Hi, we want our own round robot vacuum cleaner for the web shop, for people in flats with hard floors, rugs and pets. Plan on 60,000 a year. It has to map the rooms and clean in rows, with the lights off too, and it must not drive down the stairs. It goes under sofas, so 110 mm tall at most. Keep the hard body within 370 mm across and the whole thing under 3 kg. Door sills are 18 mm. In a corner it may leave 35 mm unswept. I need 0.3 m/s at nominal battery voltage, 1.4 hours at 32 W, 14.4 V like our other cordless machines, and 0.2 kg of dust on board. Our listing also promises UV light on the floor.

It charges on the dock we already stock: 19 V, 0.6 A, two sprung contacts with 3 mm tips. They sit 79 mm apart and 48 mm behind the robot's front edge, and they spring between 8 and 13 mm above the floor. Allow for docking 7 mm off sideways and 5 mm lengthways.

Everything ships by courier, so the boxed robot must survive a 0.8 m drop. Most returns are "arrived dead" or "full of hair". A unit that sat in the warehouse until it went flat has to wake up on the dock. Customers must be able to clean or change whatever clogs or wears without tools, and the battery with one screwdriver. Factory cost should stay under €80. The maker is a plastics moulder with its own assembly line. They mould one material per shot, though they can lay inserts in by hand. They can't weld plastic, and assembly is handwork with electric screwdrivers.

---

Heights are above the floor. "Ahead" and "behind" are from the body's centre.

**What the floor asks of it**

1. **Loads.** At the limits, 3.0 kg plus 0.2 kg of dust weighs 31.4 N. I take carpet drag as 0.2 of that: 6.3 N, or 0.11 N m at each 68 mm wheel. Rubber grips to about 0.6, so a wheel slips at 9.4 N, or 0.32 N m. Only a jammed wheel loads its drive more.

**Seeing in the dark within 110 mm**

2. **A spinning laser range finder on top.** A camera would save 20 mm of height but is blind with the lights off. The body is 76 mm high and the laser's cap brings it to 96 mm, so the laser fits. Its cap slides back 3 mm onto a switch, because a low sofa rail can pass over the bumper and catch it.

3. **A floating bumper round the front half.** It moves 4 mm straight back and presses two switches. V-shaped seats turn a side knock into a backward move, so the same two switches serve both. Three infrared sensors look out through a dark window, and three more look down for stairs.

**Balancing a bin against a battery**

4. **Wheels near the middle, bin behind, battery ahead, one caster.** The robot can then turn almost within its own circle. With the battery at the rear too, a full bin would tip it back. I estimate the centre of mass 15 mm ahead of the axle, and 6 mm with 0.2 kg in the bin. That leaves 28.4 N × 6 / 118 = 1.4 N on the caster, which is little, so the wheels speed up at only 0.5 m/s².

5. **Brushed motors with plastic gears.** Brushless hub motors would be quieter, but two of them with drivers don't suit €80. Four stages give 61.5 to 1.
   - At 14.4 V, with 75 % gear efficiency, the motor turns at about 5,400 rpm under carpet load: 88 rpm at the wheel, or 0.31 m/s.
   - Stalled at 12 V it gives 10 mN m × 61.5 × 0.75 = 0.46 N m, more than the tyre can grip.
   - At the grip limit the last acetal teeth carry 0.32 / 0.012 = 27 N, roughly 30 MPa, about half their strength. With a full pack, at 16.8 V, a jammed wheel doubles that and reaches their strength at once. The board's 1 A limit lies above the stall current of about 0.7 A, so it must come down to about 0.5 A before release. The board must also cut the motor once its encoder has stood still under power for 0.2 s.
   - The sintered bush reaches into the dished hub, so the tyre's middle lies only 2 mm beyond its end.

6. **Sprung wheel arms.** In use each arm rests on a stop, which fixes the ride height. When the floor falls away, the wheel follows it down by 28 mm. A rigid axle would lose grip when the belly grounds on a sill.

7. **A bevelled nose.** Its lowest edge is 18.5 mm up, and the belly behind it slopes down like a sledge.

**Getting dirt in, and hair out**

8. **A floating roller.** Its bristles move between 3.3 mm above the floor and 1.7 mm below floor level. A fixed roller would miss hard floors or drag in rugs. If it drags with 2 N, it needs 0.04 N m. Through 6.8 to 1 that is 6 mN m plus gear losses, against 50 stalled, of which the board's 2 A limit allows about half. It runs in two ball bearings.

9. **Two side brushes.** With the round body against both walls, a bare corner would stay dirty for 69 mm. Brushes that sweep a 78 mm radius leave 27 mm, and one on each side serves either corner. Three bristle bundles at 0.1 N each need 0.023 N m, and at 14.4 V the geared motor stalls at about 0.19.

10. **The fan rides in the bin.** In the body it would leave more dust room, but the suction joint between bin and fan would have to seal anew each time the bin goes in. Four sprung electrical pins replace that joint. They are switched off at rest, so they are dead when the bay is open. The price is dust room, and a bin that can't be put under the tap whole. Opening the lid also opens the front wall, and the dust tips out there.

**Power, and arriving alive**

11. **Four 18650 cells in series, 3,200 mAh.** 14.4 V × 3.2 Ah = 46 Wh, and 46 / 32 W = 1.44 h. The charger runs on dock power alone, so it wakes a flat pack. At 19 V × 0.6 A a charge takes over four hours. A rocker switch cuts all drives for shipping.

12. **A UV lamp ahead of the roller.** Its diodes shine through a 102 × 11 mm window. Switches at the wheels report a lifted robot, so that the lamp can be turned off.

**Bought parts:** laser unit, fan with driver, motors, cells, bearings, switches, speaker, filter, bristles, connectors, pins and screws.

**Leads:** 23 plugs and the battery's connector go to one board at the front. Only leads of the same voltage and pin-out share a kind of plug, which guards against mistakes in handwork. Leads to the rear lie in notched ribs outside the wheel housings. Those to the top have loops that let it lift 100 mm.

**Making**

- *Housings:* moulded ABS, cheap and tough. At 60,000 a year a €30,000 mould adds €0.50. Most walls have 0.5 to 0.7° of draft, and faces where mould halves shut on each other lean about 3°. Chassis and top shell need no slides.
- *Bin and lid:* moulded polycarbonate, clear enough to show the dust and tougher when dropped. Slides form the hinge holes, front opening and vents.
- *Sensor window:* a separate moulding bonded to the bumper, as the presses run one material per shot.
- *Gears:* moulded acetal. One hobbed brass pinion serves all four wheel and side brush motors, which saves a part.
- *Tyres, blades, scraper:* pressed rubber. *Seals:* mostly foam cut from sheet.
- *Charging pads, bumper spring:* stamped strip.
- *Joints:* screws, snaps, press fits and glue, since plastic can't be welded here.

**Assembly**

1. Build the wheel, side brush and roller drives, the bin and the top on the bench.
2. Fit pads, sensors, lamp, speaker, switches and caster to the chassis.
3. Clamp in the roller housing; screw in side drives and wheel modules; hook the springs.
4. Fit the bumper spring and main board, and plug in the leads.
5. Slide in the bin, plug in the top's leads, and close it with eight screws from below.
6. Add bumper, battery and door, roller, guard and side brushes.

**Service:** the bin slides out and its filter pulls out. The guard unlatches, the roller lifts out and the side brushes pull off, all by hand. Two screws free the battery door.

**Check**

- Width: met, 332 of 370 mm, over the bumper. Height: met, 96 of 110 mm.
- Mass: 2.7 kg by estimate; to be weighed.
- Speed: 0.31 m/s at 14.4 V by calculation, under 5 % spare; to be tested. It falls to about 0.25 at 12 V.
- Run time: 1.44 h with new cells, only 3 % spare; to be tested.
- Dust: missed with ordinary fluff. The robot can carry 0.2 kg, but the chamber holds only about 0.38 l (99 cm² × 45 mm, less 70 ml for filter and slopes). Fluff fills it long before 0.2 kg. 0.2 kg / 0.38 l = 0.53 kg/l, so only dense dust such as sand fits. Does that count for the buyer, or would less fluff do? A 370 mm body and a fan outside the bin would each add at most about 80 cm² × 45 mm = 0.36 l, so even both give only 1.1 l, or 0.11 kg of fluff at a guessed 0.1 kg/l.
- Corners: met, 27 of 35 mm.
- Sills: the nose clears 18 mm by 0.5 mm. The caster's roller has a radius of just 11 mm, and the side brush hubs hang 3 mm off the floor, so the climb is to be tested. Grip alone lifts a 68 mm tyre over only about 5 mm, so its tread must hook onto the edge; if it slips, the blocks must be deeper.
- Mapping in the dark: to be tested.
- Stairs: to be tested. The front sensor sits 40 mm ahead of the caster's roller, so from 0.31 m/s the robot must brake at over 1.2 m/s². All three sensors are in the front half, so long reverse moves are unguarded. The robot must therefore back up only over floor it has just crossed, or off the dock, which the manual keeps away from stairs.
- UV: fitted, but narrower than the 150 mm mouth, and a spot passes the window in 0.04 s. Any effect on germs is to be tested. The acrylic window blocks germicidal UV-C, so the diodes must be UV-A; their eye safety has to be measured.
- Dock: met for position. The pads are 79 mm apart, 48 mm behind the front edge and 10.6 mm up, and a tip 7 mm and 5 mm off still lies wholly on the flat. With a full bin, contacts that push with over 1.3 N together would lift the nose. Their force has to be measured; if it is higher, weight must move forward. Waking a flat pack: to be tested.
- Tool-free care: met for bin, filter, roller, side brushes and scraper. Four screws hold the scraper, so it is sold ready fitted in a spare guard. Missed for tyres and caster, which don't come off by hand. The caster needs a snap that lets go by hand yet holds in the drop; its shape and force have to be worked out and tried. Tyres have no cheap cure: would the buyer accept a workshop job?
- Battery with one screwdriver: met, two screws.
- Hair: how fast it winds onto roller, brushes and caster is to be tested.
- Boxed drop: to be tested, once box and padding are designed.
- Cost: not costed; parts, moulding and handwork have to be priced against the €80 before release. Brushed motors, ABS, the shared pinion and the slide-free moulds of chassis and top shell serve it.

The model that follows doesn't have the caster's snap yet. That holds up the model's release, and so do the answers on dust and tyres, because they may change the moulds of body, bin and wheels.

design.py (build123d, millimetres) builds the pieces and their assembly, and ends with product, the parts list, where each made piece names the folder of its shop programs. Its other words: bodies: what moves as one, the first standing still; joins: how the copies of a body hold; joints: a tree, each at 0 in the pose drawn; stops: copies that meet at the end of a range; couples: gears, screws, belts and cables; followers: pushed along until they touch; springs: their two ends; cables: drawn only; order: each copy with the way it comes from, and how far; show: about six seconds of the product at work; bends: pressed aside as the other moves; limbs: a latch, tab or flap that bends as part of its piece; yearly: how many are made in a year; spec: the ratings, loads, sizes and flows of such a product; drives: what moves each axis; tools: tool points with their payload. Part 1 of 5:

FILE: design.py
"""Round laser-navigated robot vacuum, lying on its back: the laser cap is on the floor, the belly faces up, the front is +y."""
import math
from functools import cache

from build123d import *


# ---- Mouldings in general
WALL, TOP_WALL, BIN_WALL = 2.8, 2.5, 2.5  # chassis, top shell, bin
DRAFT, SHUT_OFF = 0.7, 3  # degrees; the second where cavity and core shut on each other
COVE, THIN_COVE, RIB_COVE = 1.2, 0.8, 0.5  # radii of inside corners: main walls, thin walls, ribs and small bosses
SEAM_GAP = 0.3
SHELL_PILOT, SHELL_CLEAR = 2.3, 3.2  # thread-forming screw 2.9
PILOT, CLEAR, HEAD_SEAT = 2.05, 2.9, 5.4  # thread-forming screw 2.6
SMALL_PILOT, SMALL_CLEAR = 1.75, 2.4  # thread-forming screw 2.2
BOSS_D, SMALL_BOSS_D = 5.4, 4.6
PCB_T = 1.6

# ---- Body
ROOF = 20  # top face
DECK = 22  # top shell under the faceplate
CEILING = DECK + TOP_WALL
SEAM = 26.2  # top shell meets chassis
BELLY = 86
INNER = BELLY - WALL
GROUND = 96  # where the floor is in use
R_BODY, R_RIM, RIM_Z, R_FLAT = 164.2, 163.6, 76, 141
R_RAMP, RAMP_FROM, RAMP_SLOPE = 107, 40, 0.125  # the belly rises toward the front between the side brushes
R_NOSE, R_LEDGE, LEDGE_Z = 151, 158.3, 73  # the step on which the bumper slides
BEVEL_Z, BEVEL_ANGLES = 77.5, (55, 125)  # the nose is bevelled from this height, and its pod ends there, so that it rides up an 18 mm step
NOSE_EDGE = (141, -9), (176, -34.5)  # where the bumper's recess ends
END_LAND = 0.8  # the ends of flanks and bumper keep the outside's draft on a land, that wide at its narrowest
WELLS = [(s * x, y) for x, y in ((61.5, 114), (65.5, 31), (145, -32), (116, -92)) for s in (1, -1)]
WELL_D, WELL_FLOOR = 9, 52  # depth
CUP_D, CUP_BORE, CUP_DEEP = 10.4, 6.3, 2.5  # a cup on each well centres a post of the top shell
BAY_X, BAY_FRONT, BAY_KNEE, BAY_FLARE = 102.2, -54.8, -98, (14, -18)  # opening for the bin
CROSS_WALL_X, CROSS_WALL_Y = 75, 42.5  # between the wheels
R_SIDE_SCREEN, R_FRONT_SCREEN = 153.5, 154.6  # the walls behind the bumper
RAIL_Z = 39  # the bin's rails ride on the bay's walls
SPEAKER_AT, SPEAKER_RING, SPEAKER_Z = (-120, -61.2), 22, 79.2
SWITCH_ANGLE, SWITCH_CUT, SWITCH_Z, SWITCH_SINK = -27, (13.5, 8.5), SEAM + 5.4, 1.2  # power switch, sunk in the flank

# ---- Top
R_FACE, TOP_LIFT = 143, 100  # the leads let the top be lifted that far
GATE_FLAT = 0.4  # off the faceplate's rear edge and a cliff lens's outer end, so that the stub of the gate stands free
TOP_LEDGE_Z, R_TOP_NOSE, R_TOP_LEDGE = 23, 146.5, 157
CAP_D, CAP_SKIRT, CAP_LEG_R, CAP_LEG_ANGLES = 80, 6, 35.5, (40, 140, 270)
CAP_LEG_D, CAP_SPIGOT, CAP_PLAY, CAP_TRAVEL = 8, 5.2, 0.2, 3  # the cap is a bumper too
CAP_POST_Z, CAP_SPRING_SEAT = 34.2, 0.5  # the rear leg runs on as a square post
CAP_SPRING, CAP_SPRING_Z = (3, 0.35, 11), 26.25  # outside, wire, fitted length
CAP_SWITCH_X, CAP_SWITCH_Z = 0.5, 28
TURRET_D, TURRET_HOLE = 56, 58
LASER_Z, LASER_EAR_R, LASER_EAR_ANGLES = 31, 38, (55, 125, 235, 305)
LASER_MOTOR_X, BELT_Z, BELT_D, LASER_PULLEY_D, TURRET_PULLEY_D = 48, 27.6, 1.5, 10, 50
LASER_PULLEY_BORE = 1.99
BUTTONS, BUTTON_D, BUTTON_FLANGE = [(-14, 104), (14, 104)], 16, (18.4, CEILING + 0.2, CEILING + 1.3)
EYE_R, EYE_Z, EYE_ANGLES = 149, 45.5, (52, 90, 128)  # obstacle sensors
EYE_X, EYE_LEAD_XS = 6.8, (-3, 3, 11.2)  # emitter and receiver either side of the middle; the leads for emitter, signal and ground

# ---- Bumper
R_BUMPER, BUMPER_WALL, BUMPER_AHEAD, BUMPER_TRAVEL = 166, 2.8, 1, 4
BUMPER_END = (150, -10), (168, -23)
R_RETAINER, RETAINER_Z = 154.6, LEDGE_Z + SEAM_GAP
RETAINER_SCREW_R, RETAINER_SCREW_ANGLES = 162.4, (1.5, 27, 52, 81.5, 98.5, 128, 153, 178.5)
GUIDE_AT, GUIDE_W, GUIDE_L = (156.3, -4), 3.2, 4.5  # point and size of the retainer's guides, which rest in V seats
WINDOW_X, WINDOW_Z, WINDOW_T, WINDOW_NOTCH = 125, (36, 56), 1.3, (12, 0.6)
LEAF_T, LEAF_W, LEAF_Y, LEAF_Z, LEAF_ROOT, LEAF_TIP = 0.4, 6, 153, 54, 9, 52
LEAF_PEG, LEAF_PEG_D = (0, 135), 2
BUMP_ANGLE, BUMP_SWITCH_Z = 58, 68  # each switch faces outward at this angle

# ---- Fittings in the belly
DOOR_X, DOOR_REAR, DOOR_R, DOOR_SEAT = 50, 51.5, 106, 81.8
DOOR_SCREWS, DOOR_TAB_X = [(25, 98), (-25, 98)], 25
DOOR_TAB_TIP = DOOR_REAR - 2.4, INNER - 1.1  # y, z
BATTERY_X, BATTERY_Y, BATTERY_FLOOR, CELL_D, PACK_L = 41, (53.4, 91.6), 46, 18.4, 70
CASTER_Y, CASTER_WELL_D, CASTER_FLOOR = 117.5, 47, 64
CASTER_D, CASTER_W, CASTER_TRAIL, CASTER_TURN = 22, 21, 6, 30
CASTER_Z = GROUND - CASTER_D / 2
STEM_D, STEM_SEAT, STEM_CLIP = 4, 72, 52
PAD_X, PAD_Y, PAD_SIZE, PAD_T, PLINTH_Z = 39.5, 119, (21, 16), 0.4, 85
PAD_LEG, PAD_BEND = 6, 0.4
LAMP_Y, LAMP_SIZE = 30.7, (102, 11)
LAMP_BOARD_Z, LAMP_SCREW_X, LAMP_LEAD_X = 78, 55.5, -47
CLIFFS = [(151.5, 90), (154, 13), (154, 167)]  # radius, angle
CLIFF_SIZE, POD_Z, CLIFF_BOARD_Z = (26, 7), 80, 66.5
SENSOR_BOARD, SENSOR_SCREW_X, CLIFF_DIVIDER = (44, 9), 18.5, 2
PRISMS, PRISM_PITCH, PRISM_ANGLE = 4, 2.3, 25  # inside a cliff lens

# ---- Gears in general
SHIFT, BACKLASH = 0.3, 0.16  # profile shift; backlash of a pair, in modules
CASE_WALL, PIN_SINK, PIN_D, PIN_BORE = 1.6, 0.7, 2, 2.15
LONG_PIN, MIDDLE_PIN, SHORT_PIN, PIN_Z = 16, 12, 10, CASE_WALL - PIN_SINK
PINION, ROLLER_PINION = (0.5, 10, 2), (0.6, 11, 2.3)  # module, teeth, reamed bore for the motor's knurled shaft
PINION_Z, PINION_L, PINION_LEAD = 1.8, 4.5, 1.7
FIRST_POST_D, FIRST_POST_RISE = 4, 1.4  # the post of a train's first pin reaches into its gear
PIN_SLOT, MOTOR_SPOT_D = 0.3, 4.3  # a wheel lid's slots run that far each way; flat seat for a motor screw's head

# ---- Drive wheels
TYRE_D, TYRE_W, TYRE_X, TREAD_BLOCKS, TREAD_DEPTH, RIM_D = 68, 20, 109.5, 20, 2, 55
CASE_X = 120.2  # inboard face of the gear case
PIVOT, PIVOT_BORE, PIVOT_EYE = (51, 78), 2.99, 3.1  # y, z; the pin's holes in plate and case
PIVOT_ON_ARM, HORN_ON_ARM = (-3, 18), (-2, -21)  # along the arm from the motor, and toward the belly
ARM_ANGLE, ARM_SWING = 29, 27
WHEEL_STAGES = [(*PINION[:2], 38), (0.5, 14, 34), (0.6, 12, 32), (0.8, 12, 30)]  # module, pinion, wheel
WHEEL_PLANES = [(2, 4.2), (4.5, 6.8), (7.2, 9.8), (10.2, 13.9)]
WHEEL_CASE_DEPTH, WHEEL_LOBES, COLLAR_R = 14.2, (10.9, 10.4, 9.6, 10.7, 13.4), 14
WHEEL_EARS = [(43.5, 12.3), (43.5, -12.3), HORN_ON_ARM]
WHEEL_SLOT = (98.3, 121), (-44.5, 31)  # opening for the tyre: x, y
ARM_SLOT = 139, -25.2  # opening for the gear case: outer x, rear y
HOUSE_X, HOUSE_Y, HOUSE_TOP = (96.8, 140.5), (-45.8, 65.3), SEAM + 1  # the closed wall round each wheel
MOTOR_WINDOW_Y, MOTOR_WINDOW_Z, SPLASH_Y, SPLASH_Z = (26.5, 60.6), 46.5, 29.5, 51  # the motor's way through it, behind a splash wall
LEAD_GUIDES, LEAD_NOTCH, LEAD_NOTCH_Z = [((129.6, 65.1), (135.4, 76)), ((140.3, 6), (153.5, 6)), ((140.3, -14), (153, -14))], 5.5, 36
DROP_LEAD_X, FENCE_X = 124.8, 121.9  # the drop switch's leads enter here, fenced off from the tyre
PLATE_X, PLATE_Y, PLATE_R, PLATE_SEAT = 76, (19, 64), 148, 78
PLATE_SCREWS = [(81, 26), (93, 59.3), (128, 65), (139.6, 37)]
SPRING_X, SPRING_POST, SPRING_D, SPRING_WIRE = 130, (-39.5, 39), 6.5, 0.7
DROP_SWITCH_AT, DROP_SWITCH_Z = (127.8, -27.4), 60.5
CAM_R, CAM_ANGLES, CAM_FALL = 75.4, (-2, 19, 24), 3.6  # the lid's cam for that switch, about the pivot and from the axle

# ---- Side brushes
BRUSH_X, BRUSH_Y, BRUSH_R, BRUSH_RISE = 101, 84, 78, 19
HUB_D, HUB_Z, DOME_Z, ARM_R, SQUARE = 23, 93, 88, 32, 5
ARM_NECK, NECK_T, PRONG_GAP, HUB_DISC, HUB_SKIN = (3.5, 13.5), 2.6, 2.4, 20.6, 1
BARB_Z, BARB_HOLE, BARB_TILT = 89, 2.5, 17  # the hub's windows are drilled in from under its rim
SIDE_STAGES = [(*PINION[:2], 56), (0.5, 10, 56)]
BRUSH_TURN = 12 * 360 / SIDE_STAGES[-1][2]  # twelve teeth of the last gear
SIDE_PLANES, SIDE_CASE_DEPTH, SIDE_LOBES = [(2.2, 4.5), (5.2, 8.3)], 8.8, (14.6, 14.9, 14.9)
SIDE_Z, SIDE_FEET, SIDE_EARS = 63.5, [(-5, 18), (-5, -18)], [(24.75, 17), (24.75, -17)]

# ---- Roller
ROLLER_Y, ROLLER_Z, ROLLER_D, CORE_D, CORE_X = -21, 72, 41.5, 22, (-71, 76)
MOUTH_X, MOUTH_Y = (-72.5, 77.5), (-39.5, -6)
ROLLER_MID = sum(MOUTH_X) / 2
WIRE_XS, WIRE_D, WIRE_Y = (ROLLER_MID - 25, ROLLER_MID + 25), 1, (-41.5, -3)
BLADE_T, BLADE_V, ROLLER_TURN = 1.6, 4, -6
BLADE_SINK, TAB_XS, TAB_W, TAB_BARB = 1.5, (-62, -45, -27, -9, 9, 27, 45, 62), 6, 0.7  # groove, and barbed tabs from the roller's middle
BRISTLE_ANGLES, BRISTLE_V, TUFT_PITCH, TUFTS_A_SIDE = (52, 128, 232, 308), 23.5, 4.3, 16  # a row swings by that angle each way
TUFT_HOLE, TUFT_HOLE_DEEP, TUFT_GRIP = 2, 2.9, 0.08
GUARD_X, GUARD_Y, GUARD_Z, GUARD_T, GUARD_RIM = (-84, 95), (-54, 4), 89, 2, 84
GUARD_SCREWS = [(ROLLER_MID + k * 45, -47.2) for k in (-1.5, -0.5, 0.5, 1.5)]
LATCH_XS, LATCH_W, LATCH_NOTCH = (ROLLER_MID - 43.5, ROLLER_MID + 43.5), 14, 26
LATCH_Z, LATCH_TAPER = 69.5, 0.7  # the bend of a latch's loop, toward which its outer leg draws in
HOOK_XS, HOOK_W, HOOK_SLANT = (-55, 35), 10, 13  # front tabs, whose backs slant so that the guard tilts in and out
TROUGH_R, TROUGH_WALL, TROUGH_X, TROUGH_RIM = 21.2, 2, (-76, 90.5), 82.5
THROAT_X, THROAT_Z, THROAT_Y = 27, (50, 68), -48.5
LIP_T, LIP_FLARE, LIP_PRESS = 0.5, (7, 9, 2.5), 0.4  # the throat's seal flares to the sides, the top and the belly
FLOAT_PIVOT, FLOAT_XS, FLOAT_SWING, TRUNNION_D = (14, 78), (-28, 58), 8, 4
CLAMP_PEG_Y, CLAMP_PEG_D = 9.2, 1.6
ROLLER_STAGES = [(*ROLLER_PINION[:2], 36), (0.6, 13, 30), (0.6, 30, 27)]  # the last but one is an idler
ROLLER_PLANES, ROLLER_CASE_DEPTH, ROLLER_LOBES = [(2.6, 5.9), (6.6, 11.4)], 11.8, (11.2, 11.9, 10, 9.5)
ROLLER_ARM_ANGLE, ROLLER_EARS, DRIVE_SQUARE = 42, [(20.6, 16), (20.6, -16)], 5.5
IDLE_CAP_X, IDLE_CAP_D = (78, 85.5), 12

# ---- Bin
BIN_FRONT, BIN_RIM, BIN_TOP, BIN_OUT = -60, 36, SEAM + SEAM_GAP, 180
HINGE_Y, HINGE_Z, HINGE_X, HINGE_BORE = -56.9, 83.2, (51.5, 66.5), 1.99
GRIP_X, GRIP_Y, GRIP_Z = 30, -141.5, 77
RELEASE_X, RELEASE_Z, RELEASE_Y, RELEASE_TRAVEL = 17, (37, 53), -154, 3
RELEASE_BOX, RELEASE_SEAT, BOX_RIM = (19.5, -143), 72.5, 1.5  # the gasket bears on the box's rim too
TOOTH_X, TOOTH_Y, TOOTH_WALL, TOOTH_PLAY = 8, (-155.5, -150.5), 2, 0.2  # the latched bin hangs on the tooth by its lid, with that play
RELEASE_SHOE = 1.7, 1.8, 6, 0.25  # reach, thickness, length and play of the shoes that slide on the bin's rear wall
VENT_D, VENT_PITCH, VENT_ROWS, VENT_X = 3, 5.4, (45, 49.7, 54.4, 59.1, 63.8), (39, 107)
FAN_AT, FAN_D, FAN_Z, FAN_INLET_D, FAN_TURN = (60, -100.5), 72, (56, 77), 30, 38
FAN_EARS, FAN_EAR_Z = [(-30.5, -31), (27, 31.5)], 68  # from the fan's axis
DIVIDER_R, DIVIDER_X, DIVIDER_END = 43, 21, 32  # round the fan; x at the rear and at the front wall
COVER_SCREWS, COVER_SEAT = [(95, -74), (105.5, -116), (39, -152)], 59.5
COVER_FLAT = 1.5  # off the fan cover's outer corner, so that the stub of its gate stands free
DIVIDER_POST, DIVIDER_GUSSETS, GATE_AT, GATE_D, SPRUE_D = (21, -78), (135, 180, 215), (0, -106), 6, 4
LID_CATCH_X, LID_CATCH_Y, LID_CATCH_Z, CATCH_TAB = 103, -81, 37.4, 2.6
CHUTE_X, CHUTE_Z, CHUTE_SEAL, FRONT_PLATE_X = (-92, 30.2), (43, 75.5), 3.3, -98  # the dust is tipped out through the front wall
FILTER_X, FILTER_Y, FILTER_T, FILTER_Z = (-80, 8), (-121, -71), 10, 47.4
FILTER_RIM, PEG_D, PEG_L = (0.8, 1.4), 2.5, 2.6  # the filter's soft rim (width, height) and the pegs under its frame
GRIP_FIN = (-52, -20), -129, 6  # on that frame: x, y, height
INLET_Z = (55, 69)
CONTACT_X, CONTACT_Z, CONTACT_SIZE, CONTACT_PITCH = 80, 44, (14, 5), 2.54

# ---- Main board
BOARD_X, BOARD_Y, BOARD_Z = 52, (48, 138), 38  # z of its solder side
BOARD_SCREWS = [(30, 63), (-30, 63), (16, 124), (-16, 124)]
BOARD_RESTS = [(26, 88), (-26, 88)]
MR30, MR30_PITCH, MR30_HOLE, MR30_SOCKET, PACK_SOCKET_X = (20, 11.5, 5.2), 3.5, 1.9, 13.2, -18  # the pack's connectors, AMASS MR30: mated length, width, height
SERIES = {  # side entry: pitch, wall beyond the outer ways, depth of the socket, how far the plug stands out of it, height, amperes
    "JST PH": (2, 2.95, 7.6, 2, 4.8, 2), "JST EH": (2.5, 2.5, 8.2, 1.8, 3.8, 3), "Molex SPOX": (2.5, 2.45, 7.9, 1.7, 4.9, 3), "Molex PicoBlade": (1.25, 1.5, 5.5, 1, 3.5, 1),
    "Molex Micro-Latch": (2, 2, 7.3, 2.2, 4.9, 2)}
CONNECTORS = {  # series and ways; only leads of the same voltage and pin-out share a kind, so that a plug in the wrong socket does no harm
    "Two-way": ("JST PH", 2), "Three-way": ("JST PH", 3), "Four-way": ("JST PH", 4), "Six-way": ("JST PH", 6), "Turret": ("JST EH", 2), "Dock": ("Molex SPOX", 2),
    "Switch": ("Molex PicoBlade", 2), "Speaker": ("Molex PicoBlade", 3), "Laser": ("Molex PicoBlade", 4), "Brush": ("Molex Micro-Latch", 2)}
PLUGS = {  # kind, place of the mouth, the direction it faces
    "roller": ("Two-way", -42, BOARD_Y[0], 270), "lamp": ("Two-way", -32, BOARD_Y[0], 270), "laser": ("Laser", 9, BOARD_Y[0], 270),
    "cap": ("Switch", 20.5, BOARD_Y[0], 270), "laser motor": ("Turret", 30, BOARD_Y[0], 270), "fan": ("Four-way", 42, BOARD_Y[0], 270),
    "right wheel": ("Six-way", BOARD_X, 69, 0), "right drop": ("Switch", BOARD_X, 82, 0), "power": ("Switch", BOARD_X, 91, 0),
    "right brush": ("Brush", BOARD_X, 100, 0), "right cliff": ("Three-way", BOARD_X, 110, 0), "right bump": ("Switch", BOARD_X, 122, 0),
    "left wheel": ("Six-way", -BOARD_X, 69, 180), "left drop": ("Switch", -BOARD_X, 82, 180), "speaker": ("Speaker", -BOARD_X, 91, 180),
    "left brush": ("Brush", -BOARD_X, 100, 180), "left cliff": ("Three-way", -BOARD_X, 110, 180), "left bump": ("Switch", -BOARD_X, 122, 180),
    "right eye": ("Three-way", 40, BOARD_Y[1], 90), "pads": ("Dock", 29, BOARD_Y[1], 90), "front eye": ("Three-way", 6, BOARD_Y[1], 90),
    "left eye": ("Three-way", -17, BOARD_Y[1], 90), "front cliff": ("Three-way", -28, BOARD_Y[1], 90),
}

# ---- Bought can motors: diameter, length, shaft, shaft length, boss diameter and height, screws from the axis, thread
WHEEL_MOTOR = (24.4, 30.8, 2, 7, 6, 1.2, 8.5, 2)
SIDE_MOTOR = (32, 19.5, 2, 7, 6, 1.2, 8.5, 2)
ROLLER_MOTOR = (27.7, 37.8, 2.3, 9, 10, 1.5, 8, 2.5)
LASER_MOTOR = (24.4, 12.3, 2, 7, 6, 1.2, 8.5, 2)

# ---- Bought lever switch. From its holes the lever's tip stands free at 8.8, trips at 6.8 +/- 1.5 and lies flat at 5.3; each one is pressed flat
SWITCH_HOLE_X, SWITCH_T, SWITCH_HINGE = 3.25, 5.8, (-5.4, 4.1, 2.9)
LEVER_L, LEVER_FLAT, LEVER_LIFT = 15, 5.3, 13.5


# ======== Features that many pieces share; each works on the part that is being built
ADD, CUT, KEEP = Mode.ADD, Mode.SUBTRACT, Mode.INTERSECT
SIDES = (1, -1)
ALONG_X = Plane(origin=(0, 0, 0), x_dir=(0, 1, 0), z_dir=(1, 0, 0))  # outlines in y, z; heights are x
ALONG_Y = Plane(origin=(0, 0, 0), x_dir=(1, 0, 0), z_dir=(0, -1, 0))  # outlines in x, z; heights are -y


def polar(radius, angle, centre=(0, 0)):
    return centre[0] + radius * math.cos(math.radians(angle)), centre[1] + radius * math.sin(math.radians(angle))


def both(places):
    """The places and their mirror images in x."""
    return [(s * x, y) for s in SIDES for x, y in places]


def outline(*corners):
    """A face through corners (x, y) or (x, y, corner radius)."""
    if sum(a[0] * b[1] - b[0] * a[1] for a, b in zip(corners, corners[1:] + corners[:1])) < 0:
        corners = corners[::-1]
    face = Face(Wire.make_polygon([c[:2] for c in corners]))
    for x, y, radius in (c for c in corners if len(c) > 2 and c[2] > 0):
        face = face.fillet_2d(radius, [face.vertices().sort_by_distance((x, y, 0))[0]])
    return face


def rectangle(xs, ys, radius=0):
    return outline((xs[0], ys[0], radius), (xs[1], ys[0], radius), (xs[1], ys[1], radius), (xs[0], ys[1], radius))


def disc(d, at=(0, 0)):
    return Face(Wire.make_circle(d / 2, Plane((*at, 0))))


def sector(radii, angles):
    """A face between two radii and two angles."""
    (r0, r1), (a0, a1) = radii, angles
    arcs = [Edge.make_three_point_arc(*(polar(r, a) for a in (p, (p + q) / 2, q))) for r, p, q in ((r1, a0, a1), (r0, a1, a0))]
    return Face(Wire([*arcs, *(Edge.make_line(polar(r0, a), polar(r1, a)) for a in angles)]))


def about(half, middle=0):
    return middle - half, middle + half


def grown(face, by):
    return Face(face.faces()[0].outer_wire().offset_2d(by, kind=Kind.INTERSECTION)) if by else face.faces()[0]


def drafted(face, z0, z1, draft=DRAFT):
    """The outline at z0, drawn to z1; it narrows on the way, or widens if the draft is negative."""
    solid = Solid.extrude(Pos(0, 0, z0) * face.faces()[0], (0, 0, z1 - z0))
    if draft:
        walls = [f for f in solid.faces() if abs(f.normal_at().Z) < 1e-6]
        solid = solid.draft(walls, Plane((0, 0, z0), z_dir=(0, 0, z1 - z0)), draft)
    return solid


def pad(face, z0, z1, draft=DRAFT, mode=ADD, on=Plane.XY):
    add([on * drafted(f, z0, z1, draft) for f in face.faces()], mode=mode)


def block(xs, ys, z0, z1, radius=0, draft=DRAFT, mode=ADD, on=Plane.XY):
    pad(rectangle(xs, ys, radius), z0, z1, draft, mode, on)


def boss(places, d, z0, z1, draft=DRAFT, mode=ADD, on=Plane.XY):
    """Round posts of diameter d at z0."""
    high = abs(z1 - z0)
    tip = d / 2 - high * math.tan(math.radians(draft))
    planes = [Plane((x, y, z0), x_dir=(0.6, 0.8, 0), z_dir=(0, 0, z1 - z0)) for x, y in places]
    add([on * (Solid.make_cone(d / 2, tip, high, p) if draft else Solid.make_cylinder(d / 2, high, p)) for p in planes], mode=mode)


def bore(places, d, z0, z1, draft=0, on=Plane.XY):
    boss(places, d, z0, z1, draft, CUT, on)


def seat(places, d, floor, mouth, land=1.2):
    """A press seat: a straight land at its floor, and draft from there to its mouth."""
    end = floor + math.copysign(land, mouth - floor)
    bore(places, d, floor, end)
    bore(places, d, end, mouth, -DRAFT)


def lead_in(places, d, z, toward, size=0.4, on=Plane.XY):
    """Chamfers the mouths of holes of diameter d that start at z and run toward +1 or -1."""
    boss(places, d + 2 * size, z, z + toward * (size + 0.1), 45, CUT, on)


def lathe(*corners, mode=ADD, start=-90, arc=360, at=(0, 0), on=Plane.XY):
    """Revolves a section of corners (r, z) or (r, z, corner radius)."""
    add(on * (Pos(*at) * Rot(0, 0, start) * Solid.revolve(Plane.XZ * outline(*corners), arc, Axis.Z)), mode=mode)


def level_edges(builder, z):
    """The edges that lie at height z."""
    return builder.edges().filter_by(lambda edge: all(abs((edge @ t).Z - z) < 1e-3 for t in (0, 0.4, 1)))


def root_edges(builder, z, places, d):
    """Where round bosses of about that diameter meet the face at height z."""
    return level_edges(builder, z).filter_by(GeomType.CIRCLE).filter_by(
        lambda edge: abs(2 * edge.radius - d) < 0.6 and any(math.dist(tuple(edge.arc_center)[:2], place) < 0.01 for place in places))


def steep_edges(shape, hollow=False):
    """Where two faces meet at over 30 degrees: the ridges, or the inside corners."""
    sides = {}
    for face in shape.faces():
        for edge in face.edges():
            sides.setdefault(edge, []).append((face.normal_at(edge @ 0.5), edge % 0.5))
    bends = {edge: pair[0][0].cross(pair[1][0]).dot(pair[0][1]) for edge, pair in sides.items() if len(pair) == 2}
    return ShapeList(edge for edge, bend in bends.items() if (-bend if hollow else bend) > 0.5)


def coved(solid, radius, where, hollow=False):
    """Rounds those steep edges whose middle passes the test."""
    return solid.fillet(radius, [edge for edge in steep_edges(solid, hollow) if where(edge @ 0.5)])


def lug(section, xs, root, tip, draft=0.6):
    """A section in y and z between two faces that draw together from its root to its tip."""
    return ALONG_X * drafted(section, *sorted(xs), 0) & drafted(rectangle(xs, about(200)), root, tip, draft)


def wall_along(points, thick, z0, z1, draft=DRAFT):
    """A rib along a line of points."""
    add([drafted(Pos(*a) * Rot(0, 0, math.degrees(math.atan2(b[1] - a[1], b[0] - a[0]))) * rectangle((0, math.dist(a, b)), about(thick / 2)), z0, z1, draft)
         for a, b in zip(points, points[1:])])


def on_rim(radius, angle, z=0):
    """A place on the rim: x runs along the rim, y points outward."""
    return Rot(0, 0, angle - 90) * Pos(0, radius, z)


def handed(part, side):
    return part if side > 0 else part.mirror(Plane.YZ)


def gear_outline(module, teeth, shift, gap_toward=None):
    """Involute teeth of 20 degrees; a tooth points along +x, or a gap toward the given angle."""
    alpha, pitch = math.radians(20), module * teeth / 2
    base, tip, root = pitch * math.cos(alpha), pitch + module * (1 + shift), pitch - module * (1.25 - shift)
    involute = lambda a: math.tan(a) - a
    thick = math.pi / 2 + 2 * shift * math.tan(alpha) - BACKLASH / 2
    half = lambda r: math.degrees(thick / teeth + involute(alpha) - involute(math.acos(min(base / r, 1))))
    low = max(base, root) if base - root > 0.08 * module else root
    flank, edges = (low, 0.55 * low + 0.45 * tip, tip), []
    for k in range(teeth):
        middle = (0 if gap_toward is None else gap_toward + 180 / teeth) + 360 * k / teeth
        up, down = ([polar(r, middle + s * half(r)) for r in radii] for s, radii in ((-1, flank), (1, flank[::-1])))
        edges += [Edge.make_three_point_arc(*up), Edge.make_line(up[-1], down[0]), Edge.make_three_point_arc(*down)]
        gap = [polar(r, a) for r, a in ((low, middle + half(low)), (root, middle + half(low)),
                                        (root, middle + 360 / teeth - half(low)), (low, middle + 360 / teeth - half(low)))]
        edges += [Edge.make_line(a, b) for a, b in zip(gap, gap[1:]) if math.dist(a, b) > 1e-6]
    return Face(Wire(edges))


def shafts(stages):
    """How far each shaft of a gear train lies from the motor."""
    return [sum(m * (a + b) / 2 for m, a, b in stages[:k]) for k in range(len(stages) + 1)]


# ======== Where the drives sit; each frame has its motor at the origin, its gears along +x and its lid toward +z
def arm_frame(side, angle=ARM_ANGLE):
    c, s = polar(1, angle)
    u, v = PIVOT_ON_ARM
    return Location(Plane((side * CASE_X, PIVOT[0] + u * c - v * s, PIVOT[1] - u * s - v * c), x_dir=(0, -c, s), z_dir=(side, 0, 0)))


def side_frame(side):
    return Location(Plane((side * (BRUSH_X - shafts(SIDE_STAGES)[-1]), BRUSH_Y, SIDE_Z), x_dir=(side, 0, 0), z_dir=(0, 0, 1)))


def roller_frame():
    y, z = polar(shafts(ROLLER_STAGES)[-1], -ROLLER_ARM_ANGLE, (ROLLER_Y, ROLLER_Z))
    return Location(Plane((TROUGH_X[0] - TROUGH_WALL, y, z), x_dir=(0, ROLLER_Y - y, ROLLER_Z - z), z_dir=(-1, 0, 0)))


def at(frame, x=0, y=0, z=0):
    return tuple((frame * Pos(x, y, z)).position)


def belly_z(x, y):
    """Height of the belly behind the front ramp."""
    return BELLY - max(math.hypot(x, y) - R_FLAT, 0) * (BELLY - RIM_Z) / (R_RIM - R_FLAT)


FLOAT_SCREWS = [(x + s * 7, FLOAT_PIVOT[0] + 5.2) for x, s in zip(FLOAT_XS, (-1, 1))]
CRADLE_Z, FLOAT_STOP_Z = FLOAT_PIVOT[1] - TRUNNION_D / 2 - 0.2, PLATE_SEAT - WALL
LEAF_SCREW, LEAF_FOOT = (0, LEAF_Y - 9.5), LEAF_Z + 5
SIDE_FOOT_PLACES = [at(side_frame(s), *foot)[:2] for s in SIDES for foot in SIDE_FEET]
PACK_Z, CELL_YS = BATTERY_FLOOR + 1, about(CELL_D / 2, sum(BATTERY_Y) / 2)  # on its foam pad
SIDE_TOP = SIDE_Z + SIDE_CASE_DEPTH + CASE_WALL
PODS = [on_rim(r, a, z - POD_Z) for (r, a), z in zip(CLIFFS, (BEVEL_Z, POD_Z, POD_Z))]  # the front one is sunk, with its lenses and its board
CLIFF_SCREWS = [([at(pod, s * SENSOR_SCREW_X)[:2] for s in SIDES], at(pod, z=CLIFF_BOARD_Z)[2]) for pod in PODS]
CLIFF_BOARDS = [pod * Pos(0, 0, CLIFF_BOARD_Z - PCB_T) for pod in PODS]


# ======== The skin, and the pieces that are cut from it
@cache
def skin(t=0, fittings=True):
    """The underside and flanks, t inside their outer face."""
    with BuildPart() as body:
        lathe((0, SEAM - t), (R_BODY - t, SEAM - t), (R_RIM - t, RIM_Z - 0.65 * t, max(3.2 - t, COVE + 0.4)), (R_FLAT - 0.2 * t, BELLY - t), (0, BELLY - t))
        if fittings:
            lathe((R_RAMP, BELLY - t), (R_RAMP + 60, BELLY - t - 60 * RAMP_SLOPE), (R_RAMP + 60, GROUND), (R_RAMP, GROUND),
                  mode=CUT, start=RAMP_FROM, arc=180 - 2 * RAMP_FROM)
            for place in both([(BRUSH_X, BRUSH_Y)]):  # domes under the side brushes
                lathe((0, DOME_Z - t), (25.5 - t / 2, DOME_Z - t, 16 - t), (33 - t, 77.5 - t), (0, 77.5 - t), at=place, start=90)
    return body.part


def nose_zone(t=0):
    """The plan of the recess in which the bumper slides."""
    (x0, y0), (x1, y1) = NOSE_EDGE
    return grown(outline((x0, y0), (x1, y1), (x1, x1), (-x1, x1), (-x1, y1), (-x0, y0)), t)


def bay_zone(front=BAY_FRONT, t=0):
    """The plan of the bin's bay."""
    x, y = BAY_X + 2 * BAY_FLARE[0], BAY_KNEE + 2 * BAY_FLARE[1]
    return grown(outline((BAY_X, front), (BAY_X, BAY_KNEE), (x, y), (x, -190), (-x, -190), (-x, y), (-BAY_X, BAY_KNEE), (-BAY_X, front)), -t)


def plate_outline():
    """The right wheel plate."""
    y0, y1 = PLATE_Y
    (x0, _), (_, front) = WHEEL_SLOT
    return outline((PLATE_X, y0, 8), (x0, y0), (x0, front), (*polar(PLATE_R, 12.2),), (*polar(PLATE_R, 20),), (*polar(PLATE_R, 28.3), 3),
                   (124, 70, 2), (121, y1), (PLATE_X, y1, 8))


def wheel_opening():
    """The right wheel plate with the slots for tyre and gear case."""
    (x0, x1), (rear, front) = WHEEL_SLOT
    return plate_outline() + outline((x0, rear, 1.5), (x1, rear, 1.5), (x1, ARM_SLOT[1]), (*ARM_SLOT, 1.5), (ARM_SLOT[0], front + 2), (x0, front + 2))


def door_outline():
    return disc(2 * DOOR_R) & rectangle(about(DOOR_X), (DOOR_REAR, DOOR_R + 1), 2)


@cache
def hull(t=0):
    """The chassis as a solid with all its recesses, t inside its outer face."""
    with BuildPart() as body:
        add(skin(t))
        pad(nose_zone(t) - disc(2 * (R_NOSE - t)), LEDGE_Z - t, GROUND, -DRAFT, CUT)
        block(about(53 - t), (108 - t, 131.5 - t), 76, PLINTH_Z - t, 3 - t)  # plinth of the charging pads
        block(about(53 - t), (108 - t, 131.5 - t), PLINTH_Z - t, GROUND, 3 - t, 0, CUT)
        boss([(0, CASTER_Y)], CASTER_WELL_D + 2 * t - 0.6, CASTER_FLOOR - t, GROUND, -DRAFT, CUT)
        boss(WELLS, WELL_D + 1.6 * t - 0.8, WELL_FLOOR - t, GROUND, -DRAFT, CUT)
        pad(grown(door_outline(), SEAM_GAP + t), DOOR_SEAT - t, GROUND, -DRAFT, CUT)
        block(about(BATTERY_X + t), (BATTERY_Y[0] + 0.4 - t, BATTERY_Y[1] - 0.4 + t), BATTERY_FLOOR - t, DOOR_SEAT, 2 + t, -0.6, CUT)
        pocket = drafted(grown(wheel_opening(), 0.2 + 0.8 * t), PLATE_SEAT - t, GROUND, -DRAFT)
        add([handed(pocket, s) for s in SIDES], mode=CUT)
        y, z = ROLLER_Y, ROLLER_Z + 5.5  # blister over the roller's last gear
        lathe((0, -96 + t), (13.8 - t, -96 + t, 3 - t), (13.8 - t, GUARD_X[0]), (0, GUARD_X[0]), at=(y, z), on=ALONG_X)
    return body.part


def chassis_outside():
    """With coves at the floors of the battery's bay and the caster's well."""
    return coved(hull().solid(), THIN_COVE, lambda point: min(abs(point.Z - z) for z in (BATTERY_FLOOR, CASTER_FLOOR)) < 0.01, hollow=True)


def chassis_inside():
    """The room in the chassis, with coves where its walls and wells rise from the belly."""
    step = R_NOSE - WALL
    ramp = lambda r: INNER + 0.05 - (r - R_RAMP) * RAMP_SLOPE
    ring = lambda p, places, d: any(abs(math.dist((p.X, p.Y), place) - d / 2) < 0.3 for place in places)
    corners = (
        (COVE, lambda p: ring(p, [(0, 0)], 2 * step) and ROLLER_Y < p.Y < PLATE_Y[0]),  # the bumper's step beside the wheels
        (COVE, lambda p: abs(p.Z - DOOR_SEAT + WALL) < 0.01 and p.Y < BATTERY_Y[1] + WALL + 0.1  # the battery's bay
            or ring(p, [(0, CASTER_Y)], CASTER_WELL_D + 2 * WALL) and (p.Y > PAD_Y + 16 or abs(p.Z - PLINTH_Z + WALL) < 0.01)),  # and the caster's well
        (COVE, lambda p: abs(p.Y - CROSS_WALL_Y) < 1.2 and abs(p.X) < PLATE_X - 2.4),
        (RIB_COVE, lambda p: ring(p, WELLS, WELL_D + 1.6 * WALL)),  # the screws' wells
        (RIB_COVE, lambda p: PLATE_X - 3 < abs(p.X) < TYRE_X + 8 and PLATE_Y[0] - 3 < p.Y < PLATE_Y[1] + 3 and p.Z > INNER - 0.1))  # the wheel plates' pockets
    with BuildPart() as room:
        add(hull(WALL))
        block(about(CROSS_WALL_X), about(1.1, CROSS_WALL_Y), BELLY, 52, draft=0.5, mode=CUT)
        for radius, where in corners:
            fillet(steep_edges(room.part).filter_by(lambda edge: where(edge @ 0.5)), radius)
        lathe((step - 3, ramp(step - 3)), (step, ramp(step), COVE), (step, ramp(step) - 3), (step + 1, ramp(step) - 3), (step + 1, ramp(step - 3)),
              mode=CUT, start=RAMP_FROM + 10, arc=160 - 2 * RAMP_FROM)  # the bumper's step between the domes
    return room.part


def bumper_inward(angle):
    """How far the bumper's axis comes to the far side of the body's, along that angle."""
    return max(-math.cos(math.radians(angle)) * x - math.sin(math.radians(angle)) * (y + BUMPER_AHEAD) for x, y in BUMPER_ENDS)


# The V seats turn a push from the side into one to the rear. At each end of its travel the bumper lies on a stop under a switch.
BUMP_STROKE = BUMPER_TRAVEL * math.sin(math.radians(BUMP_ANGLE))
BUMPER_FLOAT = BUMP_STROKE / sum(polar(1, BUMP_ANGLE))
BUMPER_ENDS = [(0, -BUMPER_TRAVEL), *both([(BUMPER_FLOAT, -BUMPER_FLOAT)])]
R_BUMP_STOP = R_BUMPER - BUMPER_WALL - bumper_inward(BUMP_ANGLE) - 0.05


def guide_outline(aside=0, behind=0):
    """The bumper's right guide."""
    (x, y), half = GUIDE_AT, GUIDE_W / 2 + aside
    return outline((x, y), (x + half, y - half), (x + half, y - GUIDE_L - behind), (x - half, y - GUIDE_L - behind), (x - half, y - half))


def guide_seats():
    right = drafted(guide_outline(BUMPER_FLOAT + 0.2, BUMPER_TRAVEL + 0.3), LEDGE_Z, LEDGE_Z - WALL, 0)
    return [handed(right, s) for s in SIDES]


def nose_trim():
    """The room beyond the ledge, which has a lug at each V seat and a stop under each bumper switch."""
    x, y = GUIDE_AT
    lugs = [rectangle((R_NOSE, x + 4.1), (y - 3.2, y + 3)), on_rim(0, BUMP_ANGLE) * rectangle(about(3), (R_NOSE, R_BUMP_STOP))]
    return drafted(nose_zone().cut(disc(2 * R_LEDGE), *(handed(face, s) for face in lugs for s in SIDES)), LEDGE_Z, SEAM - 5, -DRAFT) & chassis_cone()


def nose_bevel():
    """The room before the bevel, between the domes."""
    with BuildPart() as bevel:
        lathe((R_NOSE, BEVEL_Z), (R_LEDGE, BEVEL_Z), (R_LEDGE, BELLY), (R_NOSE - BELLY + BEVEL_Z, BELLY), start=0, arc=180)
        pad(sector((R_RAMP, R_BODY), BEVEL_ANGLES), LEDGE_Z, GROUND, -SHUT_OFF, KEEP)
    return bevel.part


def bay_cut():
    return drafted(bay_zone(), BELLY, SEAM - 5, -DRAFT) & chassis_cone()


def chassis_cone():
    """Where a flank ends, the parting crosses its end face on this cone."""
    return drafted(disc(2 * (R_BODY - END_LAND)), SEAM, GROUND, SHUT_OFF)


def flank_ends():
    """The room before the lands outside that cone, at the bumper's recess and at the bin's bay."""
    return [drafted(zone, SEAM, GROUND, -0.5) - chassis_cone() for zone in (nose_zone(), bay_zone(t=-0.1))]


# The right drop switch and the right bumper switch, on their pedestals; the middle of the latter's lever lies over the stop
PEDESTALS = [Pos(*DROP_SWITCH_AT, DROP_SWITCH_Z), on_rim(R_BUMP_STOP - LEVER_FLAT - 0.3, BUMP_ANGLE, BUMP_SWITCH_Z) * Pos(-SWITCH_HINGE[0] - LEVER_L / 2, 0)]
SWITCH_SCREWS = [(both([at(place, SWITCH_HOLE_X)[:2]]), at(place)[2]) for place in PEDESTALS]


def switch_pedestal(place):
    """Carries a lever switch on a peg and a screw."""
    foot = BELLY - at(place)[2]
    with Locations(place):
        for x in about(SWITCH_HOLE_X):
            block(about(2.3, x), about(2.3), foot, 0, 1.2)
        block(about(3), about(0.9), foot, 0)
        boss([(-SWITCH_HOLE_X, 0)], 1.95, 0, -3, 0)


def house_plan():
    (x0, x1), (y0, y1) = HOUSE_X, HOUSE_Y
    return outline((x0, y0), (FENCE_X, y0), (x1 - 6.5, y0 - 3.8), (x1, y0 + 2.7), (x1, WHEEL_SLOT[1][1]), (x1 - 1.3, y1 - 6.8), (x1 - 7.5, y1), (x0 + 3.2, y1), (x0, y1 - 3.2))


def house_wall(thick, z0, z1):
    """The closed wall round the right wheel."""
    return drafted(grown(house_plan(), thick / 2), z0, z1, 0.5) - drafted(grown(house_plan(), -thick / 2), z0, z1, -0.5)


def wheel_house():
    """Keeps the tyre's dirt from the electrics."""
    with BuildPart() as house:
        add(house_wall(2.4, BELLY, HOUSE_TOP))
        wall_along([(FENCE_X, HOUSE_Y[0]), (FENCE_X, DROP_SWITCH_AT[1] - 8.5)], 2.1, BELLY, HOUSE_TOP, 0.5)
        block(about(1.5, HOUSE_X[0]), MOTOR_WINDOW_Y, BELLY, HOUSE_TOP, draft=-0.5, mode=CUT)  # the motor's gap
        block(about(1.6, DROP_LEAD_X), about(2.5, HOUSE_Y[0] - 0.6), HOUSE_TOP + 5, HOUSE_TOP, draft=-DRAFT, mode=CUT)
        for a, b in LEAD_GUIDES:
            wall_along([a, b], 2.1, BELLY, HOUSE_TOP, 0.5)
            bore([((a[0] + b[0]) / 2, (a[1] + b[1]) / 2)], LEAD_NOTCH, LEAD_NOTCH_Z, HOUSE_TOP, -DRAFT)
    return house.part


def side_walls():
    """The tall walls on the right, coved into each other and into the belly and flank from which they rise."""
    (x0, y0), (x1, y1) = NOSE_EDGE
    x, y = BAY_X + 1.2, BAY_KNEE + 0.4
    with BuildPart() as walls:
        wall_along([(u, y0 + (y1 - y0) * (u - x0) / (x1 - x0) - 1.5) for u in (R_SIDE_SCREEN - 1, x1)], 2.4, BELLY, SEAM + 1)  # closes the flank
        for r, angles in ((R_SIDE_SCREEN, (-7.6, 3)), (R_FRONT_SCREEN, (28.5, 41))):
            pad(sector(about(1.6, r), angles), BELLY, SEAM + 1, 0.6)  # wall behind the bumper, open at the sensors
        pad(outline((x - 2.2, BAY_FRONT + 3), (x + 2.2, BAY_FRONT + 3), (x + 2.2, y + 0.7), (x + 2.2 + 1.3 * BAY_FLARE[0], y + 0.7 + 1.3 * BAY_FLARE[1]),
                    (x - 2.2 + 1.3 * BAY_FLARE[0], y - 0.7 + 1.3 * BAY_FLARE[1]), (x - 2.2, y - 0.7)), BELLY, RAIL_Z, 0.6)  # side of the bin's bay
        wall_along([(58, BAY_FRONT + 1.8), (BAY_X + 2, BAY_FRONT + 1.8)], 2.4, BELLY, 50, 0.6)  # and its front
        wall_along([(HOUSE_X[0], HOUSE_Y[0]), (HOUSE_X[0], BAY_FRONT + 1)], 2.4, BELLY, 50, 0.5)
        add(wheel_house())
        for line, top in ((((148, -35), (159, -46)), 54), (((105, -79), (145, -79)), 61)):
            wall_along(line, 2.1, BELLY, top, 0.5)  # webs to the flank
        add(skin(0.3, False), mode=KEEP)
        front, inboard = 24, HOUSE_X[0] - 2.8
        ground = outline((60, -130), (R_BODY, -130), (R_BODY, front), (inboard, front), (inboard, HOUSE_Y[0]), (60, HOUSE_Y[0]))
        ground = ground.cut(house_plan(), bay_zone(BAY_FRONT + 0.6, -1.2), nose_zone(1.2) - disc(2 * R_SIDE_SCREEN))
        add([(skin(0.3, False) - skin(WALL - 0.05, False)) & drafted(face, SEAM + 1, BELLY, 0) for face in ground.faces()])
    return coved(walls.part.solid(), THIN_COVE, lambda point: point.Z > HOUSE_TOP + 0.1 and (point.Y < front - 0.1 or point.Z < RIM_Z), hollow=True)


def side_ribs():
    """Walls, webs and posts on the right half of the belly."""
    with BuildPart() as ribs:
        add(side_walls())
        pad(sector(about(1.6, R_FRONT_SCREEN), (38, 54)), BELLY, EYE_Z + 8, 0.6)  # the wall behind the bumper runs on under a sensor
        for line, top in ((((119, -92), (139, -90)), 54), (((105, -92), (113, -92)), 54), (((20, 103), (58, 110)), 64)):
            wall_along(line, 2.1, BELLY, top, 0.5)  # webs that tie the screw wells
        for line in (((52, 54), (75, 54)), ((52, 84), (94, 84)), ((108, 84), (126, 84)), ((78, 68), (78, 130)), ((101, 91), (101, 112)), ((70, 12), (97, 12)),
                     ((36, 130), (36, 145))):
            wall_along(line, 1.6, BELLY, 76)
        boss([(SPRING_X, SPRING_POST[0])], 5.3, BELLY, SPRING_POST[1] - 1, 0.5)
        block(about(1.1, SPRING_X), (HOUSE_Y[0] - 2.4, SPRING_POST[0] - 1.5), BELLY, SPRING_POST[1] + 4, draft=0.5)  # gusset of the spring's post,
        block(about(0.9, SPRING_X), (SPRING_POST[0], DROP_SWITCH_AT[1]), BELLY, DROP_SWITCH_Z + 3, draft=0.5)  # and its tie to the pedestal
        for place in PEDESTALS:
            switch_pedestal(place)
        boss(SIDE_FOOT_PLACES[:2], BOSS_D, BELLY, SIDE_TOP)
        boss([(BRUSH_X, BRUSH_Y)], 16, DOME_Z, 79)  # the sleeve centres the side drive
        boss([(LAMP_SCREW_X, LAMP_Y)], SMALL_BOSS_D, BELLY, LAMP_BOARD_Z)
    return ribs.part


def chassis_ribs():
    """Everything that stands on the inside of the belly."""
    with BuildPart() as ribs:
        for places, z in CLIFF_SCREWS:
            boss(places, SMALL_BOSS_D, BELLY, z)
        block(about(CLIFF_SIZE[0] / 2 + 2.2), about(CLIFF_SIZE[1] / 2 + 2.2, CLIFFS[0][0]), BELLY, CLIFF_SCREWS[0][1], 2.9)
        boss([SPEAKER_AT], 30.6, BELLY, SPEAKER_Z - 1)
        bore([SPEAKER_AT], 25, BELLY, SPEAKER_Z - 1, -DRAFT)
        bore([SPEAKER_AT], 28.2, SPEAKER_Z, SPEAKER_Z - 1)
        for x, y in FLOAT_SCREWS:  # cradles of the roller housing
            block(about(2, x), (CLAMP_PEG_Y - 2, y), BELLY, CRADLE_Z)
            boss([(x, CLAMP_PEG_Y)], CLAMP_PEG_D, CRADLE_Z, CRADLE_Z - 2, 2)
        boss(FLOAT_SCREWS, BOSS_D, BELLY, CRADLE_Z)
        boss([LEAF_SCREW], 5.9, BELLY, LEAF_FOOT, 0.6)
        block(about(6), (LEAF_SCREW[1] + 0.3, LEAF_SCREW[1] + 3.2), BELLY, LEAF_FOOT, draft=0.6)
        right = side_ribs()
        add([right, handed(right, -1)])
        add(hull(0.6), mode=KEEP)
    return ribs.part

def chassis_bosses():
    with BuildPart() as bosses:
        boss(both(PLATE_SCREWS[:2]), BOSS_D, PLATE_SEAT - 1, PLATE_SEAT - 7)
        boss(both(PLATE_SCREWS[2:]), BOSS_D, PLATE_SEAT - 1, PLATE_SEAT - 8.5)  # blind, in the wall round the wheel
        boss(DOOR_SCREWS, BOSS_D, DOOR_SEAT - 1, DOOR_SEAT - 7.5)
        boss(BOARD_SCREWS[:2], BOSS_D, BATTERY_FLOOR - 1, BOARD_Z)
        boss(BOARD_SCREWS[2:], BOSS_D, CASTER_FLOOR - 1, BOARD_Z, 0.6)
        boss(BOARD_RESTS, 3, BATTERY_FLOOR - 1, BOARD_Z)
        for xs in ((-BATTERY_X - 1, -PACK_L / 2 - 0.2), (PACK_L / 2 + 3.2, BATTERY_X + 1)):  # ribs that locate the pack
            for y in CELL_YS:
                block(xs, about(1, y), BATTERY_FLOOR - 1, 74)
        boss([(0, CASTER_Y)], 8.6, CASTER_FLOOR - 1, STEM_CLIP + 0.1)
        boss([LEAF_PEG], 4, CASTER_FLOOR - 1, LEAF_FOOT)
        boss([LEAF_PEG], LEAF_PEG_D, LEAF_FOOT, LEAF_FOOT - 2, 2)
        cup_floor = WELL_FLOOR - WALL
        boss(WELLS, CUP_D, cup_floor, cup_floor - CUP_DEEP)
        bore(WELLS, CUP_BORE, cup_floor, cup_floor - CUP_DEEP)
        lead_in(WELLS, CUP_BORE, cup_floor - CUP_DEEP, 1, 0.6)
        block((TROUGH_X[1] + TROUGH_WALL + 0.7, HOUSE_X[0]), about(4, ROLLER_Y), INNER - 1, FLOAT_STOP_Z)  # the roller housing hangs on this ledge
        r, z, (start, stop) = R_NOSE - 0.05, LEDGE_Z - 0.05, BEVEL_ANGLES  # a cove where the bevelled nose rises from the ledge
        lathe((r - 1, z - 1), (r + 2, z - 1), (r + 2, z), (r, z, COVE), (r - 0.05, z + 2), (r - 1, z + 2), start=start, arc=stop - start)
        with Locations(*[on_rim(r, a) for r, a in CLIFFS]):  # pods of the cliff sensors
            for z in (POD_Z, CLIFF_BOARD_Z):
                block(about(CLIFF_SIZE[0] / 2 + 1.8), about(CLIFF_SIZE[1] / 2 + 1.8), LEDGE_Z, z, 2.5)
    return bosses.part


def chassis_openings():
    """For roller, wheels, door tabs and the battery's plug; the wheel openings keep a lug for each plate screw."""
    lugs = [disc(BOSS_D + 1, p) + rectangle(about(3.2, p[0]), about(3.2, p[1])).moved(Pos(dx, dy)) for p, (dx, dy) in zip(PLATE_SCREWS, ((-3.2, 0), (0, 3.2), (0, 3.2), (3.2, 0)))]
    wheel = drafted(grown(wheel_opening(), -0.3).cut(*lugs), PLATE_SEAT + 0.1, PLATE_SEAT - WALL - 0.1, 0)
    with BuildPart() as openings:
        add([handed(wheel, s) for s in SIDES])
        block((GUARD_X[0] - 0.6, GUARD_X[1] + 0.6), (BAY_FRONT - 1, GUARD_Y[1] + 1), INNER - 1, GROUND, draft=-SHUT_OFF)
        for x in about(DOOR_TAB_X):
            block(about(5.4, x), (DOOR_REAR - 3.5, DOOR_REAR - 0.2), INNER, BATTERY_FLOOR - WALL - 1, draft=-0.5)
        block((0.4 - BATTERY_X, 1.2 + MR30[2] - BATTERY_X), about(MR30[1] / 2 + 2, sum(BATTERY_Y) / 2), BATTERY_FLOOR + THIN_COVE, BATTERY_FLOOR - WALL, 1, 0)
    return openings.part


def cliff_window(shorter=0):
    """One of a pod's two shafts; the black wall between them reaches the board and keeps the emitter's light from the receiver."""
    return rectangle((CLIFF_DIVIDER / 2, CLIFF_SIZE[0] / 2 - 0.1 - shorter), about(CLIFF_SIZE[1] / 2 - 0.1), 1)


def chassis_holes():
    with BuildPart() as holes:
        for places, d, z0, z1 in (
                (WELLS, SHELL_CLEAR, WELL_FLOOR, WELL_FLOOR - WALL), (both(PLATE_SCREWS), PILOT, PLATE_SEAT, PLATE_SEAT - 7),
                (DOOR_SCREWS, PILOT, DOOR_SEAT, DOOR_SEAT - 7.5), (BOARD_SCREWS[:2], PILOT, BOARD_Z, BATTERY_FLOOR - 1),
                (SIDE_FOOT_PLACES, PILOT, SIDE_TOP, SIDE_TOP + 7), (FLOAT_SCREWS, PILOT, CRADLE_Z, INNER), *((places, SMALL_PILOT, z, z + 5.5) for places, z in CLIFF_SCREWS),
                (both([(LAMP_SCREW_X, LAMP_Y)]), SMALL_PILOT, LAMP_BOARD_Z, INNER + 0.4), ([(0, CASTER_Y)], STEM_D + 0.2, CASTER_FLOOR, STEM_CLIP)):
            boss(places, d, z0, z1, 0)
        for places, z in ((BOARD_SCREWS[2:], BOARD_Z), ([LEAF_SCREW], LEAF_FOOT), (both([(SPRING_X, SPRING_POST[0])]), SPRING_POST[1] - 1)):  # tall posts
            boss(places, PILOT + 0.05, z, z + 17, 0.5)
        for places, z in SWITCH_SCREWS:
            boss(places, 1.6, z, z + 5, 0)
        boss([(0, CASTER_Y)], STEM_D + 1, CASTER_FLOOR, CASTER_FLOOR - 0.5, 45)
        boss(both([(BRUSH_X, BRUSH_Y)]), 12.1, DOME_Z, 78, -0.5)
        with Locations(*[(s * PAD_X + k * (PAD_SIZE[0] / 2 - 0.2), PAD_Y) for s in SIDES for k in SIDES]):
            block(about(0.6), about(PAD_LEG / 2 + 0.1), PLINTH_Z, PLINTH_Z - WALL - 2.5, draft=0)
        block(about(LAMP_SIZE[0] / 2), about(LAMP_SIZE[1] / 2, LAMP_Y), BELLY, INNER, 0.8, 0)
        r = SPEAKER_RING / 2
        for start in (-25, 95, 215):  # the sound leaves by a ring of slits
            lathe((r - 0.5, SPEAKER_Z), (r + 0.5, SPEAKER_Z), (r + 0.5, GROUND), (r - 0.5, GROUND), start=start, arc=110, at=SPEAKER_AT)
        with Locations(*PODS):
            for s in SIDES:
                pad(handed(cliff_window(), s), CLIFF_BOARD_Z, GROUND, -DRAFT)
        add(guide_seats())
        for angle in RETAINER_SCREW_ANGLES:  # notches in the ledge for the bumper's screw bosses
            with Locations(on_rim(RETAINER_SCREW_R - bumper_inward(angle), angle)):
                block(about(5.6), (-2.75, 6), LEDGE_Z, LEDGE_Z - WALL, 2.4, 0)
        r = TRUNNION_D / 2 + 0.15
        for x, _ in FLOAT_SCREWS:
            block(about(r, FLOAT_PIVOT[0]), (CRADLE_Z - 4, FLOAT_PIVOT[1] + r), x - 3, x + 3, r - 0.1, 0, on=ALONG_X)
    return holes.part


def switch_notch():
    """The cut-out of the power switch, and the recess of its bezel, which thins the wall for its snaps."""
    with BuildPart() as notch:
        with Locations(on_rim(R_BODY, SWITCH_ANGLE)):
            bezel = SWITCH_Z + SWITCH_CUT[1] / 2 + 1.25
            block(about(SWITCH_CUT[0] / 2 + 1.05), (-2, 2), bezel, SEAM, draft=-SHUT_OFF)
            block(about(SWITCH_CUT[0]), (-4, -SWITCH_SINK), bezel, SEAM, mode=CUT)
            block(about(SWITCH_CUT[0] / 2), (-4, 0), SWITCH_Z + SWITCH_CUT[1] / 2, SEAM, draft=-DRAFT)
    return notch.part


@cache
def make_chassis():
    with BuildPart() as chassis:
        add(chassis_outside())
        add(chassis_inside(), mode=CUT)
        add(chassis_ribs())
        add([nose_trim(), bay_cut(), chassis_openings()], mode=CUT)
        add(flank_ends(), mode=CUT)
        add(chassis_bosses())
        add(nose_bevel(), mode=CUT)
        add([chassis_holes(), switch_notch()], mode=CUT)
    return chassis.part


def make_wheel_plate(side):
    """Closes the belly ahead of a wheel, and carries the arm's pivot and its outer stop."""
    stop_y, stop_z = at(arm_frame(1))[1:]
    with BuildPart() as plate:
        add(skin())
        add(skin(WALL), mode=CUT)
        with BuildPart():
            boss(PLATE_SCREWS, 8, BELLY + 1, PLATE_SEAT + 2)
            boss(PLATE_SCREWS, 6.4, BELLY, PLATE_SEAT)
            y, z = PIVOT
            for xs in ((TYRE_X - TYRE_W / 2 - 3.2, TYRE_X - TYRE_W / 2 - 0.15), (CASE_X + 0.15, CASE_X + 3.2)):
                add(lug(outline((y - 3.5, BELLY), (y - 3.1, z - 3.1, 3), (y + 3.1, z - 3.1, 3), (y + 3.5, BELLY)), xs, BELLY, z - 4))
            block((CASE_X - 3, CASE_X - 0.5), about(3, stop_y), BELLY, stop_z + COLLAR_R)
            add(skin(0.6), mode=KEEP)
        block((0, 200), (0, 200), 0, PLATE_SEAT - 4, draft=0, mode=CUT)
        pad(plate_outline(), PLATE_SEAT - 4, GROUND, 0.5, KEEP)
        for place in PLATE_SCREWS:
            bore([place], HEAD_SEAT, plate_screw_z(place), GROUND, -DRAFT)
        bore(PLATE_SCREWS, CLEAR, PLATE_SEAT, BELLY, -0.6)
        bore([PIVOT], PIVOT_BORE, PLATE_X + 20, CASE_X + 4, on=ALONG_X)
    return handed(plate.part, side)


def plate_screw_z(place):
    return round(belly_z(*place) - 3.2, 1)


def make_battery_door():
    plan = door_outline() - disc(CASTER_WELL_D + 0.4, (0, CASTER_Y))
    with BuildPart() as door:
        pad(plan, DOOR_SEAT, BELLY)
        pad(grown(plan, -1.8), DOOR_SEAT, BELLY - 2.2, mode=CUT)
        boss(DOOR_SCREWS, 8, BELLY - 1, DOOR_SEAT, 0)
        for y in CELL_YS:  # ribs that hold the pack
            block(about(PACK_L / 2), about(0.6, y), BELLY - 2, PACK_Z + 2 * CELL_D - 0.05, draft=0)
        for x in about(DOOR_TAB_X):
            pad(outline((DOOR_REAR + 0.8, DOOR_SEAT), (DOOR_REAR + 0.8, INNER - 0.1), (DOOR_TAB_TIP[0], INNER - 0.1), DOOR_TAB_TIP,
                        (DOOR_REAR - 1, DOOR_SEAT)), x - 5, x + 5, 0, on=ALONG_X)
        bore(DOOR_SCREWS, HEAD_SEAT, BELLY - 2.4, BELLY)
        bore(DOOR_SCREWS, CLEAR, DOOR_SEAT, BELLY)
    return door.part


PAD_TOE = 3
PAD_TAB = WALL + PAD_T + PAD_TOE - 2 * (PAD_BEND + PAD_T) + math.pi / 2 * (PAD_BEND + PAD_T / 2)  # its reach before it is bent over
